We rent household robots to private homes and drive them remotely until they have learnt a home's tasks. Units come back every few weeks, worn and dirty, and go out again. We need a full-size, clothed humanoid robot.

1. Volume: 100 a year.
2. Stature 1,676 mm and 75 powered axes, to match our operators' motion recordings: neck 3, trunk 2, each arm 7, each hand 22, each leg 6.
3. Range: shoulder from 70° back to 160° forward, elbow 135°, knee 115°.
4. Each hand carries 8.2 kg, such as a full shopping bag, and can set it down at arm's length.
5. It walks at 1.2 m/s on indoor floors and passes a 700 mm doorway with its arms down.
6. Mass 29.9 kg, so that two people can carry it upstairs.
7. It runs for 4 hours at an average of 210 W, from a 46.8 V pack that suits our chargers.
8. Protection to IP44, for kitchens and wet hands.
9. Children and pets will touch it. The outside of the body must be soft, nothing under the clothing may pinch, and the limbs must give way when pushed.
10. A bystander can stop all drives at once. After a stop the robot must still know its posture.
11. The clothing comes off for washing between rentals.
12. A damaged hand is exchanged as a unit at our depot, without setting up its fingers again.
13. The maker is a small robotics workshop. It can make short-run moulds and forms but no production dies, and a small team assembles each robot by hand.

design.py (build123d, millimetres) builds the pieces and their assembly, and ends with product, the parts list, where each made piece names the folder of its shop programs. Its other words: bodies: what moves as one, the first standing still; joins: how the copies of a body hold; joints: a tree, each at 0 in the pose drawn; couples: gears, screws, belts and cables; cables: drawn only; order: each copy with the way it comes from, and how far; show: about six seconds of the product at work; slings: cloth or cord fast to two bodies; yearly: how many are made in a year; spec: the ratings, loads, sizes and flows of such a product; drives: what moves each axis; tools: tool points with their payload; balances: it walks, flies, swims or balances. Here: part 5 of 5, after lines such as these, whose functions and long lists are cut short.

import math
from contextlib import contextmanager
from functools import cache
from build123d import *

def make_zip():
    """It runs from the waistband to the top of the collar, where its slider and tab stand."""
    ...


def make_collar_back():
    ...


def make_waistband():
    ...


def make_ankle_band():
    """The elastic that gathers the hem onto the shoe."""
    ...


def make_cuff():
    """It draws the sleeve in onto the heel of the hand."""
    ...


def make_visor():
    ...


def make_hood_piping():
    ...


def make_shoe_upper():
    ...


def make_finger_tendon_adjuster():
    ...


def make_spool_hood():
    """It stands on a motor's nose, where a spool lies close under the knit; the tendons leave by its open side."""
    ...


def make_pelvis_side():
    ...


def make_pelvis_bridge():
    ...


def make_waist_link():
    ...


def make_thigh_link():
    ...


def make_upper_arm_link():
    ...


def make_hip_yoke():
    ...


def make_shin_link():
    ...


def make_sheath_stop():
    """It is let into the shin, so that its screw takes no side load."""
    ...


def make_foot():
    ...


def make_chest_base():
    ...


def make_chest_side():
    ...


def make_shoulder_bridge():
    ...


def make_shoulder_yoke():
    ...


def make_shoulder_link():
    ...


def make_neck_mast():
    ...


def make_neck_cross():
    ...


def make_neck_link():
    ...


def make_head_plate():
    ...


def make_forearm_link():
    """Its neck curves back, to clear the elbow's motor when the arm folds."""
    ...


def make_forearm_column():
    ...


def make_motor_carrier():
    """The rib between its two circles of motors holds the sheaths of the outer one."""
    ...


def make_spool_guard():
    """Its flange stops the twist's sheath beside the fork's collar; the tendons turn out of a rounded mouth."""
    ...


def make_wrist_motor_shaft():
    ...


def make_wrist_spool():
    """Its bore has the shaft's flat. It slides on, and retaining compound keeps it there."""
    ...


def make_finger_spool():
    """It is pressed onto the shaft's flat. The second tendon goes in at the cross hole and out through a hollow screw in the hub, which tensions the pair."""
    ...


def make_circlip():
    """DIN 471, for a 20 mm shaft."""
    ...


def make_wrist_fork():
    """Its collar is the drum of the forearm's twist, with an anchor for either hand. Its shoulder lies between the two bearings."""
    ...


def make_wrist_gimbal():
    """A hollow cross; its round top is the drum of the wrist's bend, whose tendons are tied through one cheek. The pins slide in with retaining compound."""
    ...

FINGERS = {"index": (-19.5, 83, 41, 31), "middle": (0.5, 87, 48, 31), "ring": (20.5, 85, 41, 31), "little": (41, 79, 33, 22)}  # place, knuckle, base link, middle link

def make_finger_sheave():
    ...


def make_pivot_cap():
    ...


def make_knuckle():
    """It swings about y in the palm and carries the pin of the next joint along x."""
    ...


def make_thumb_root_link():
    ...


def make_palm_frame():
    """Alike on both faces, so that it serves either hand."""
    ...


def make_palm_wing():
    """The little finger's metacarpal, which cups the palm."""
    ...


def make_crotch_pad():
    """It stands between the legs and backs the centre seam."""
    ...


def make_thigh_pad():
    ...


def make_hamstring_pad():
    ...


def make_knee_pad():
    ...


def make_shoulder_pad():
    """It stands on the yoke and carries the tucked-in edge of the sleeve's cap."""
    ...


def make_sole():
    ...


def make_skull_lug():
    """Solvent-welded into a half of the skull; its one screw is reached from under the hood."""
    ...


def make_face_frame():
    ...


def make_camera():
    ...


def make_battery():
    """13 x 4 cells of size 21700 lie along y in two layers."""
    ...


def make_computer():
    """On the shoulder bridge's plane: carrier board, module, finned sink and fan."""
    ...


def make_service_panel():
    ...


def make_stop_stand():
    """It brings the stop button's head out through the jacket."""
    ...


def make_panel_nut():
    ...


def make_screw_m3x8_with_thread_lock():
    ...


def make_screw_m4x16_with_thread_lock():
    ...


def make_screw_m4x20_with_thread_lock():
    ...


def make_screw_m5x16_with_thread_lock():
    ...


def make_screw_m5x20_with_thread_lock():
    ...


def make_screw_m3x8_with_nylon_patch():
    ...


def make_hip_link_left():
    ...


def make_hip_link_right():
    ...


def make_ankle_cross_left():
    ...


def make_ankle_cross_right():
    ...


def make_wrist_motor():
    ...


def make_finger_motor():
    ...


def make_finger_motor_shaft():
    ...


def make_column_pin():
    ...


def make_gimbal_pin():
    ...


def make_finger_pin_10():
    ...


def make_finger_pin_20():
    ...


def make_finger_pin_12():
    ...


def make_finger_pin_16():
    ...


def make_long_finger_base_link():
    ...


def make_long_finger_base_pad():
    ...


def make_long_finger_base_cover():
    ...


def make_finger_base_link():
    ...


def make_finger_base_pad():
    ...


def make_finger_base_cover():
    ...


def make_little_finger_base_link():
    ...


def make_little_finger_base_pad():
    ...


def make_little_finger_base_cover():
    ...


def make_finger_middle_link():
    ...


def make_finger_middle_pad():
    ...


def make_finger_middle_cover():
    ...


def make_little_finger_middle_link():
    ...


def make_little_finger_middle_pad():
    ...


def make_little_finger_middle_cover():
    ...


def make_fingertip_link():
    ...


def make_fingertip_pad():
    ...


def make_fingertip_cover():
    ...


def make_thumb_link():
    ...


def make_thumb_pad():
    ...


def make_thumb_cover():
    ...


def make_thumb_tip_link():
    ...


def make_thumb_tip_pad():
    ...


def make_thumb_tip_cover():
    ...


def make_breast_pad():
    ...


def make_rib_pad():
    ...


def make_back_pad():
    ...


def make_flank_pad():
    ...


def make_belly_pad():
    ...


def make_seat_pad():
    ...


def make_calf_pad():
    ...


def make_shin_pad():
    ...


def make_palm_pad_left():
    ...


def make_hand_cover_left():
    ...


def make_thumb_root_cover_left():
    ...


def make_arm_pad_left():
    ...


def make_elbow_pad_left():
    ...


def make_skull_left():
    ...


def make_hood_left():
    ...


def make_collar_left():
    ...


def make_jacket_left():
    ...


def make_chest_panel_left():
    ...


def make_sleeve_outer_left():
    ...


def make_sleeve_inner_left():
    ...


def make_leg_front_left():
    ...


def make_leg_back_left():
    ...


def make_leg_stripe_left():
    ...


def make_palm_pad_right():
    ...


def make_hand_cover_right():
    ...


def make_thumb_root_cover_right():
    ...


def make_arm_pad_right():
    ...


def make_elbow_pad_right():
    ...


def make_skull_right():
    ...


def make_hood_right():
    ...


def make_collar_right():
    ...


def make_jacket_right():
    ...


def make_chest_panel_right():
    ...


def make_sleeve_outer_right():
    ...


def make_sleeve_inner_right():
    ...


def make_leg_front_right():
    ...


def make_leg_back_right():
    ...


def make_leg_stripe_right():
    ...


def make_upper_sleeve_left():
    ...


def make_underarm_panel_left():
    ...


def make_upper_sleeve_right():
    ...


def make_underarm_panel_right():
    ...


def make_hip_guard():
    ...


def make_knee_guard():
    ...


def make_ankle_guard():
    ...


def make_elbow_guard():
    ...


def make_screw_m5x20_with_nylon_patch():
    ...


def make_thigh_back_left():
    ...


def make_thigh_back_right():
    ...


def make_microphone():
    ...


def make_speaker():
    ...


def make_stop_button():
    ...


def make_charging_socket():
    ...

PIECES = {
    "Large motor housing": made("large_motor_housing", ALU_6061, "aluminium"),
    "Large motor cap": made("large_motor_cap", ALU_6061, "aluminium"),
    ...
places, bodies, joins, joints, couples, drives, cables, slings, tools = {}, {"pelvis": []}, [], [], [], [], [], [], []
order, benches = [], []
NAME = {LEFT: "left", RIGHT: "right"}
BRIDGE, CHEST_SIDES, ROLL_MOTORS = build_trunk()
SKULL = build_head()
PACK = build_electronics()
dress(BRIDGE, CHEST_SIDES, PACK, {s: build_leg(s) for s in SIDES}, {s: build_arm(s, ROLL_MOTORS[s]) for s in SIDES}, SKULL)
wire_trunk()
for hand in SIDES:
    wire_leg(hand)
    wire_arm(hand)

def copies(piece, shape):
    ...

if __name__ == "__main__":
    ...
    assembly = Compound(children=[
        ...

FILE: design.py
        *copies("Screw M3x8 with thread lock", make_screw_m3x8_with_thread_lock()),  # Screw M3x8 with thread lock
        *copies("Screw M4x16 with thread lock", make_screw_m4x16_with_thread_lock()),  # Screw M4x16 with thread lock
        *copies("Screw M4x20 with thread lock", make_screw_m4x20_with_thread_lock()),  # Screw M4x20 with thread lock
        *copies("Screw M5x16 with thread lock", make_screw_m5x16_with_thread_lock()),  # Screw M5x16 with thread lock
        *copies("Screw M5x20 with thread lock", make_screw_m5x20_with_thread_lock()),  # Screw M5x20 with thread lock
        *copies("Screw M3x8 with nylon patch", make_screw_m3x8_with_nylon_patch()),  # Screw M3x8 with nylon patch
        *copies("Screw M5x20 with nylon patch", make_screw_m5x20_with_nylon_patch()),  # Screw M5x20 with nylon patch
        *copies("Pelvis side", make_pelvis_side()),  # Pelvis side
        *copies("Pelvis bridge", make_pelvis_bridge()),  # Pelvis bridge
        *copies("Waist link", make_waist_link()),  # Waist link
        *copies("Thigh link", make_thigh_link()),  # Thigh link
        *copies("Upper arm link", make_upper_arm_link()),  # Upper arm link
        *copies("Hip yoke", make_hip_yoke()),  # Hip yoke
        *copies("Hip link left", make_hip_link_left()),  # Hip link left
        *copies("Hip link right", make_hip_link_right()),  # Hip link right
        *copies("Shin link", make_shin_link()),  # Shin link
        *copies("Sheath stop", make_sheath_stop()),  # Sheath stop
        *copies("Ankle cross left", make_ankle_cross_left()),  # Ankle cross left
        *copies("Ankle cross right", make_ankle_cross_right()),  # Ankle cross right
        *copies("Foot", make_foot()),  # Foot
        *copies("Chest base", make_chest_base()),  # Chest base
        *copies("Chest side", make_chest_side()),  # Chest side
        *copies("Shoulder bridge", make_shoulder_bridge()),  # Shoulder bridge
        *copies("Shoulder yoke", make_shoulder_yoke()),  # Shoulder yoke
        *copies("Shoulder link", make_shoulder_link()),  # Shoulder link
        *copies("Neck mast", make_neck_mast()),  # Neck mast
        *copies("Neck cross", make_neck_cross()),  # Neck cross
        *copies("Neck link", make_neck_link()),  # Neck link
        *copies("Head plate", make_head_plate()),  # Head plate
        *copies("Forearm link", make_forearm_link()),  # Forearm link
        *copies("Wrist fork", make_wrist_fork()),  # Wrist fork
        *copies("Wrist gimbal", make_wrist_gimbal()),  # Wrist gimbal
        *copies("Palm frame", make_palm_frame()),  # Palm frame
        *copies("Palm wing", make_palm_wing()),  # Palm wing
        *copies("Motor carrier", make_motor_carrier()),  # Motor carrier
        *copies("Knuckle", make_knuckle()),  # Knuckle
        *copies("Forearm column", make_forearm_column()),  # Forearm column
        *copies("Spool guard", make_spool_guard()),  # Spool guard
        *copies("Hip guard", make_hip_guard()),  # Hip guard
        *copies("Knee guard", make_knee_guard()),  # Knee guard
        *copies("Ankle guard", make_ankle_guard()),  # Ankle guard
        *copies("Elbow guard", make_elbow_guard()),  # Elbow guard
        *copies("Spool hood", make_spool_hood()),  # Spool hood
        *copies("Circlip", make_circlip()),  # Circlip
        *copies("Wrist motor", make_wrist_motor()),  # Wrist motor
        *copies("Wrist motor shaft", make_wrist_motor_shaft()),  # Wrist motor shaft
        *copies("Finger motor", make_finger_motor()),  # Finger motor
        *copies("Finger motor shaft", make_finger_motor_shaft()),  # Finger motor shaft
        *copies("Wrist spool", make_wrist_spool()),  # Wrist spool
        *copies("Finger spool", make_finger_spool()),  # Finger spool
        *copies("Finger tendon adjuster", make_finger_tendon_adjuster()),  # Finger tendon adjuster
        *copies("Column pin", make_column_pin()),  # Column pin
        *copies("Gimbal pin", make_gimbal_pin()),  # Gimbal pin
        *copies("Finger pin 10", make_finger_pin_10()),  # Finger pin 10
        *copies("Finger pin 12", make_finger_pin_12()),  # Finger pin 12
        *copies("Finger pin 16", make_finger_pin_16()),  # Finger pin 16
        *copies("Finger pin 20", make_finger_pin_20()),  # Finger pin 20
        *copies("Finger sheave", make_finger_sheave()),  # Finger sheave
        *copies("Pivot cap", make_pivot_cap()),  # Pivot cap
        *copies("Long finger base link", make_long_finger_base_link()),  # Long finger base link
        *copies("Long finger base pad", make_long_finger_base_pad()),  # Long finger base pad
        *copies("Long finger base cover", make_long_finger_base_cover()),  # Long finger base cover
        *copies("Finger base link", make_finger_base_link()),  # Finger base link
        *copies("Finger base pad", make_finger_base_pad()),  # Finger base pad
        *copies("Finger base cover", make_finger_base_cover()),  # Finger base cover
        *copies("Little finger base link", make_little_finger_base_link()),  # Little finger base link
        *copies("Little finger base pad", make_little_finger_base_pad()),  # Little finger base pad
        *copies("Little finger base cover", make_little_finger_base_cover()),  # Little finger base cover
        *copies("Finger middle link", make_finger_middle_link()),  # Finger middle link
        *copies("Finger middle pad", make_finger_middle_pad()),  # Finger middle pad
        *copies("Finger middle cover", make_finger_middle_cover()),  # Finger middle cover
        *copies("Little finger middle link", make_little_finger_middle_link()),  # Little finger middle link
        *copies("Little finger middle pad", make_little_finger_middle_pad()),  # Little finger middle pad
        *copies("Little finger middle cover", make_little_finger_middle_cover()),  # Little finger middle cover
        *copies("Fingertip link", make_fingertip_link()),  # Fingertip link
        *copies("Fingertip pad", make_fingertip_pad()),  # Fingertip pad
        *copies("Fingertip cover", make_fingertip_cover()),  # Fingertip cover
        *copies("Thumb link", make_thumb_link()),  # Thumb link
        *copies("Thumb pad", make_thumb_pad()),  # Thumb pad
        *copies("Thumb cover", make_thumb_cover()),  # Thumb cover
        *copies("Thumb tip link", make_thumb_tip_link()),  # Thumb tip link
        *copies("Thumb tip pad", make_thumb_tip_pad()),  # Thumb tip pad
        *copies("Thumb tip cover", make_thumb_tip_cover()),  # Thumb tip cover
        *copies("Thumb root link", make_thumb_root_link()),  # Thumb root link
        *copies("Breast pad", make_breast_pad()),  # Breast pad
        *copies("Rib pad", make_rib_pad()),  # Rib pad
        *copies("Back pad", make_back_pad()),  # Back pad
        *copies("Flank pad", make_flank_pad()),  # Flank pad
        *copies("Belly pad", make_belly_pad()),  # Belly pad
        *copies("Seat pad", make_seat_pad()),  # Seat pad
        *copies("Crotch pad", make_crotch_pad()),  # Crotch pad
        *copies("Thigh pad", make_thigh_pad()),  # Thigh pad
        *copies("Hamstring pad", make_hamstring_pad()),  # Hamstring pad
        *copies("Knee pad", make_knee_pad()),  # Knee pad
        *copies("Shoulder pad", make_shoulder_pad()),  # Shoulder pad
        *copies("Calf pad", make_calf_pad()),  # Calf pad
        *copies("Shin pad", make_shin_pad()),  # Shin pad
        *copies("Palm pad left", make_palm_pad_left()),  # Palm pad left
        *copies("Thumb root cover left", make_thumb_root_cover_left()),  # Thumb root cover left
        *copies("Hand cover left", make_hand_cover_left()),  # Hand cover left
        *copies("Arm pad left", make_arm_pad_left()),  # Arm pad left
        *copies("Elbow pad left", make_elbow_pad_left()),  # Elbow pad left
        *copies("Skull left", make_skull_left()),  # Skull left
        *copies("Hood left", make_hood_left()),  # Hood left
        *copies("Collar left", make_collar_left()),  # Collar left
        *copies("Jacket left", make_jacket_left()),  # Jacket left
        *copies("Chest panel left", make_chest_panel_left()),  # Chest panel left
        *copies("Upper sleeve left", make_upper_sleeve_left()),  # Upper sleeve left
        *copies("Underarm panel left", make_underarm_panel_left()),  # Underarm panel left
        *copies("Sleeve outer left", make_sleeve_outer_left()),  # Sleeve outer left
        *copies("Sleeve inner left", make_sleeve_inner_left()),  # Sleeve inner left
        *copies("Leg front left", make_leg_front_left()),  # Leg front left
        *copies("Thigh back left", make_thigh_back_left()),  # Thigh back left
        *copies("Leg back left", make_leg_back_left()),  # Leg back left
        *copies("Leg stripe left", make_leg_stripe_left()),  # Leg stripe left
        *copies("Palm pad right", make_palm_pad_right()),  # Palm pad right
        *copies("Thumb root cover right", make_thumb_root_cover_right()),  # Thumb root cover right
        *copies("Hand cover right", make_hand_cover_right()),  # Hand cover right
        *copies("Arm pad right", make_arm_pad_right()),  # Arm pad right
        *copies("Elbow pad right", make_elbow_pad_right()),  # Elbow pad right
        *copies("Skull right", make_skull_right()),  # Skull right
        *copies("Hood right", make_hood_right()),  # Hood right
        *copies("Collar right", make_collar_right()),  # Collar right
        *copies("Jacket right", make_jacket_right()),  # Jacket right
        *copies("Chest panel right", make_chest_panel_right()),  # Chest panel right
        *copies("Upper sleeve right", make_upper_sleeve_right()),  # Upper sleeve right
        *copies("Underarm panel right", make_underarm_panel_right()),  # Underarm panel right
        *copies("Sleeve outer right", make_sleeve_outer_right()),  # Sleeve outer right
        *copies("Sleeve inner right", make_sleeve_inner_right()),  # Sleeve inner right
        *copies("Leg front right", make_leg_front_right()),  # Leg front right
        *copies("Thigh back right", make_thigh_back_right()),  # Thigh back right
        *copies("Leg back right", make_leg_back_right()),  # Leg back right
        *copies("Leg stripe right", make_leg_stripe_right()),  # Leg stripe right
        *copies("Shoe upper", make_shoe_upper()),  # Shoe upper
        *copies("Collar back", make_collar_back()),  # Collar back
        *copies("Sole", make_sole()),  # Sole
        *copies("Visor", make_visor()),  # Visor
        *copies("Face frame", make_face_frame()),  # Face frame
        *copies("Skull lug", make_skull_lug()),  # Skull lug
        *copies("Service panel", make_service_panel()),  # Service panel
        *copies("Stop stand", make_stop_stand()),  # Stop stand
        *copies("Waistband", make_waistband()),  # Waistband
        *copies("Ankle band", make_ankle_band()),  # Ankle band
        *copies("Cuff", make_cuff()),  # Cuff
        *copies("Zip", make_zip()),  # Zip
        *copies("Hood piping", make_hood_piping()),  # Hood piping
        *copies("Camera", make_camera()),  # Camera
        *copies("Microphone", make_microphone()),  # Microphone
        *copies("Speaker", make_speaker()),  # Speaker
        *copies("Battery", make_battery()),  # Battery
        *copies("Computer", make_computer()),  # Computer
        *copies("Stop button", make_stop_button()),  # Stop button
        *copies("Charging socket", make_charging_socket()),  # Charging socket
        *copies("Panel nut", make_panel_nut()),  # Panel nut
    ])


def both(**moves):
    return {f"{side} {joint.replace('_', ' ')}": value for side in NAME.values() for joint, value in moves.items()}


def grip(share):
    return both(**{f"{finger}_{joint}": share * angle for finger in FINGERS for joint, angle in (("base", 58), ("middle", 40), ("end", 15))}, thumb_middle=share * 10, thumb_end=max(share, 0) * 20)


def stride(forward, back):
    return {f"{forward} hip pitch": 18, f"{forward} knee": 30, f"{forward} ankle pitch": 10, f"{forward} hip roll": 4, f"{forward} hip yaw": 6, f"{forward} ankle roll": 5, f"{forward} shoulder pitch": -8,
            f"{back} hip pitch": -3, f"{back} knee": 0, f"{back} ankle pitch": 3, f"{back} hip roll": 0, f"{back} hip yaw": 0, f"{back} ankle roll": 0, f"{back} shoulder pitch": 12}


SHOW = [{"move": {**stride("left", "right"), "neck yaw": -25}, "seconds": 0.8},
        {"move": {**stride("right", "left"), "neck yaw": -5}, "seconds": 1},
        {"move": {**both(hip_pitch=15, knee=25, ankle_pitch=10, hip_roll=3, hip_yaw=5, ankle_roll=3, shoulder_pitch=38, shoulder_roll=6, elbow=-15, wrist_bend=-15, wrist_tilt=5), **grip(-0.3),
                  "left arm twist": -16, "spine pitch": 20, "neck pitch": 10}, "seconds": 1.4},
        {"move": {**both(shoulder_roll=-8, wrist_bend=10), **grip(1)}, "seconds": 0.7},
        {"move": {**both(hip_pitch=0, knee=0, ankle_pitch=0, hip_roll=0, hip_yaw=0, ankle_roll=0, shoulder_pitch=20, wrist_twist=-35, wrist_tilt=-5), "left elbow": 40, "right elbow": 25, "right arm twist": 10,
                  "spine pitch": 0, "neck pitch": 0}, "seconds": 1.5},
        {"move": {**both(shoulder_pitch=45), "left elbow": 15, "right elbow": 0, "spine yaw": 25, "neck yaw": 20, "neck roll": 10}, "seconds": 1.3},
        {"move": {**both(shoulder_roll=4, wrist_bend=-8), **grip(-0.3)}, "seconds": 0.7}]

product = {
    "name": "NEO humanoid robot",
    "yearly": 100,
    "pieces": PIECES,
    "bodies": bodies,
    "joins": joins,
    "joints": sorted(joints, key=lambda joint: "range" not in joint),
    "couples": couples,
    "drives": drives,
    "slings": slings,
    # Rails, all from the power board on the battery:
    #   pack, 46.8 V (39 to 54.6), 60 A peak: from the battery, and from the charging socket (40 A) through two 30 A fuses side by side; a 5 A fuse feeds the computer.
    #   drives, 46.8 V, 12 A lasting and 60 A peak: through a 30 A fuse and a high-side switch, which the stop button's two contacts open.
    #   logic, 12 V, 3 A: stays on after a stop, so that the encoders keep count; through the hand board it also feeds the logic inputs of the wrist and finger servos. Each driver makes its own 3.3 V.
    #   fingers, 12 V, 3.5 A for each hand: from the drives' rail, on the hand board.
    # One cable for each limb and two for the trunk carry the drives' rail, the logic rail and a CAN pair from driver to driver:
    #   leg: hip pitch, hip roll, hip yaw, knee, ankle roll, ankle pitch.   trunk: spine yaw, spine pitch; neck pitch, roll, yaw.
    #   arm: shoulder roll, shoulder pitch, arm twist, elbow, and the hand board with its 3 wrist and 22 finger servos.
    # Each CAN pair has 120 ohms at both ends: in the computer's port, and on the hand board or, by its jumper, on the last driver of leg and neck.
    # Each ring motor has its driver on its cap, three leads through the cap, and a lead to its joint's read head.
    # The read heads of shoulder roll and ankle roll go to the next driver out, which is nearer. There are no brakes: after a stop, the drivers of legs, spine and arms short their motors' windings.
    # Cameras, microphones, speaker and fan hang on the computer.
    "cables": cables,
    "tools": tools,
    "balances": True,
    "order": order,
    "show": SHOW,
    # here only the knit covers the joints, and no seal is drawn
    "spec": {"grams": 29900, "size": [None, None, 1676], "volts": 46.8, "watts": 210, "run_hours": 4, "ip": 44},
}
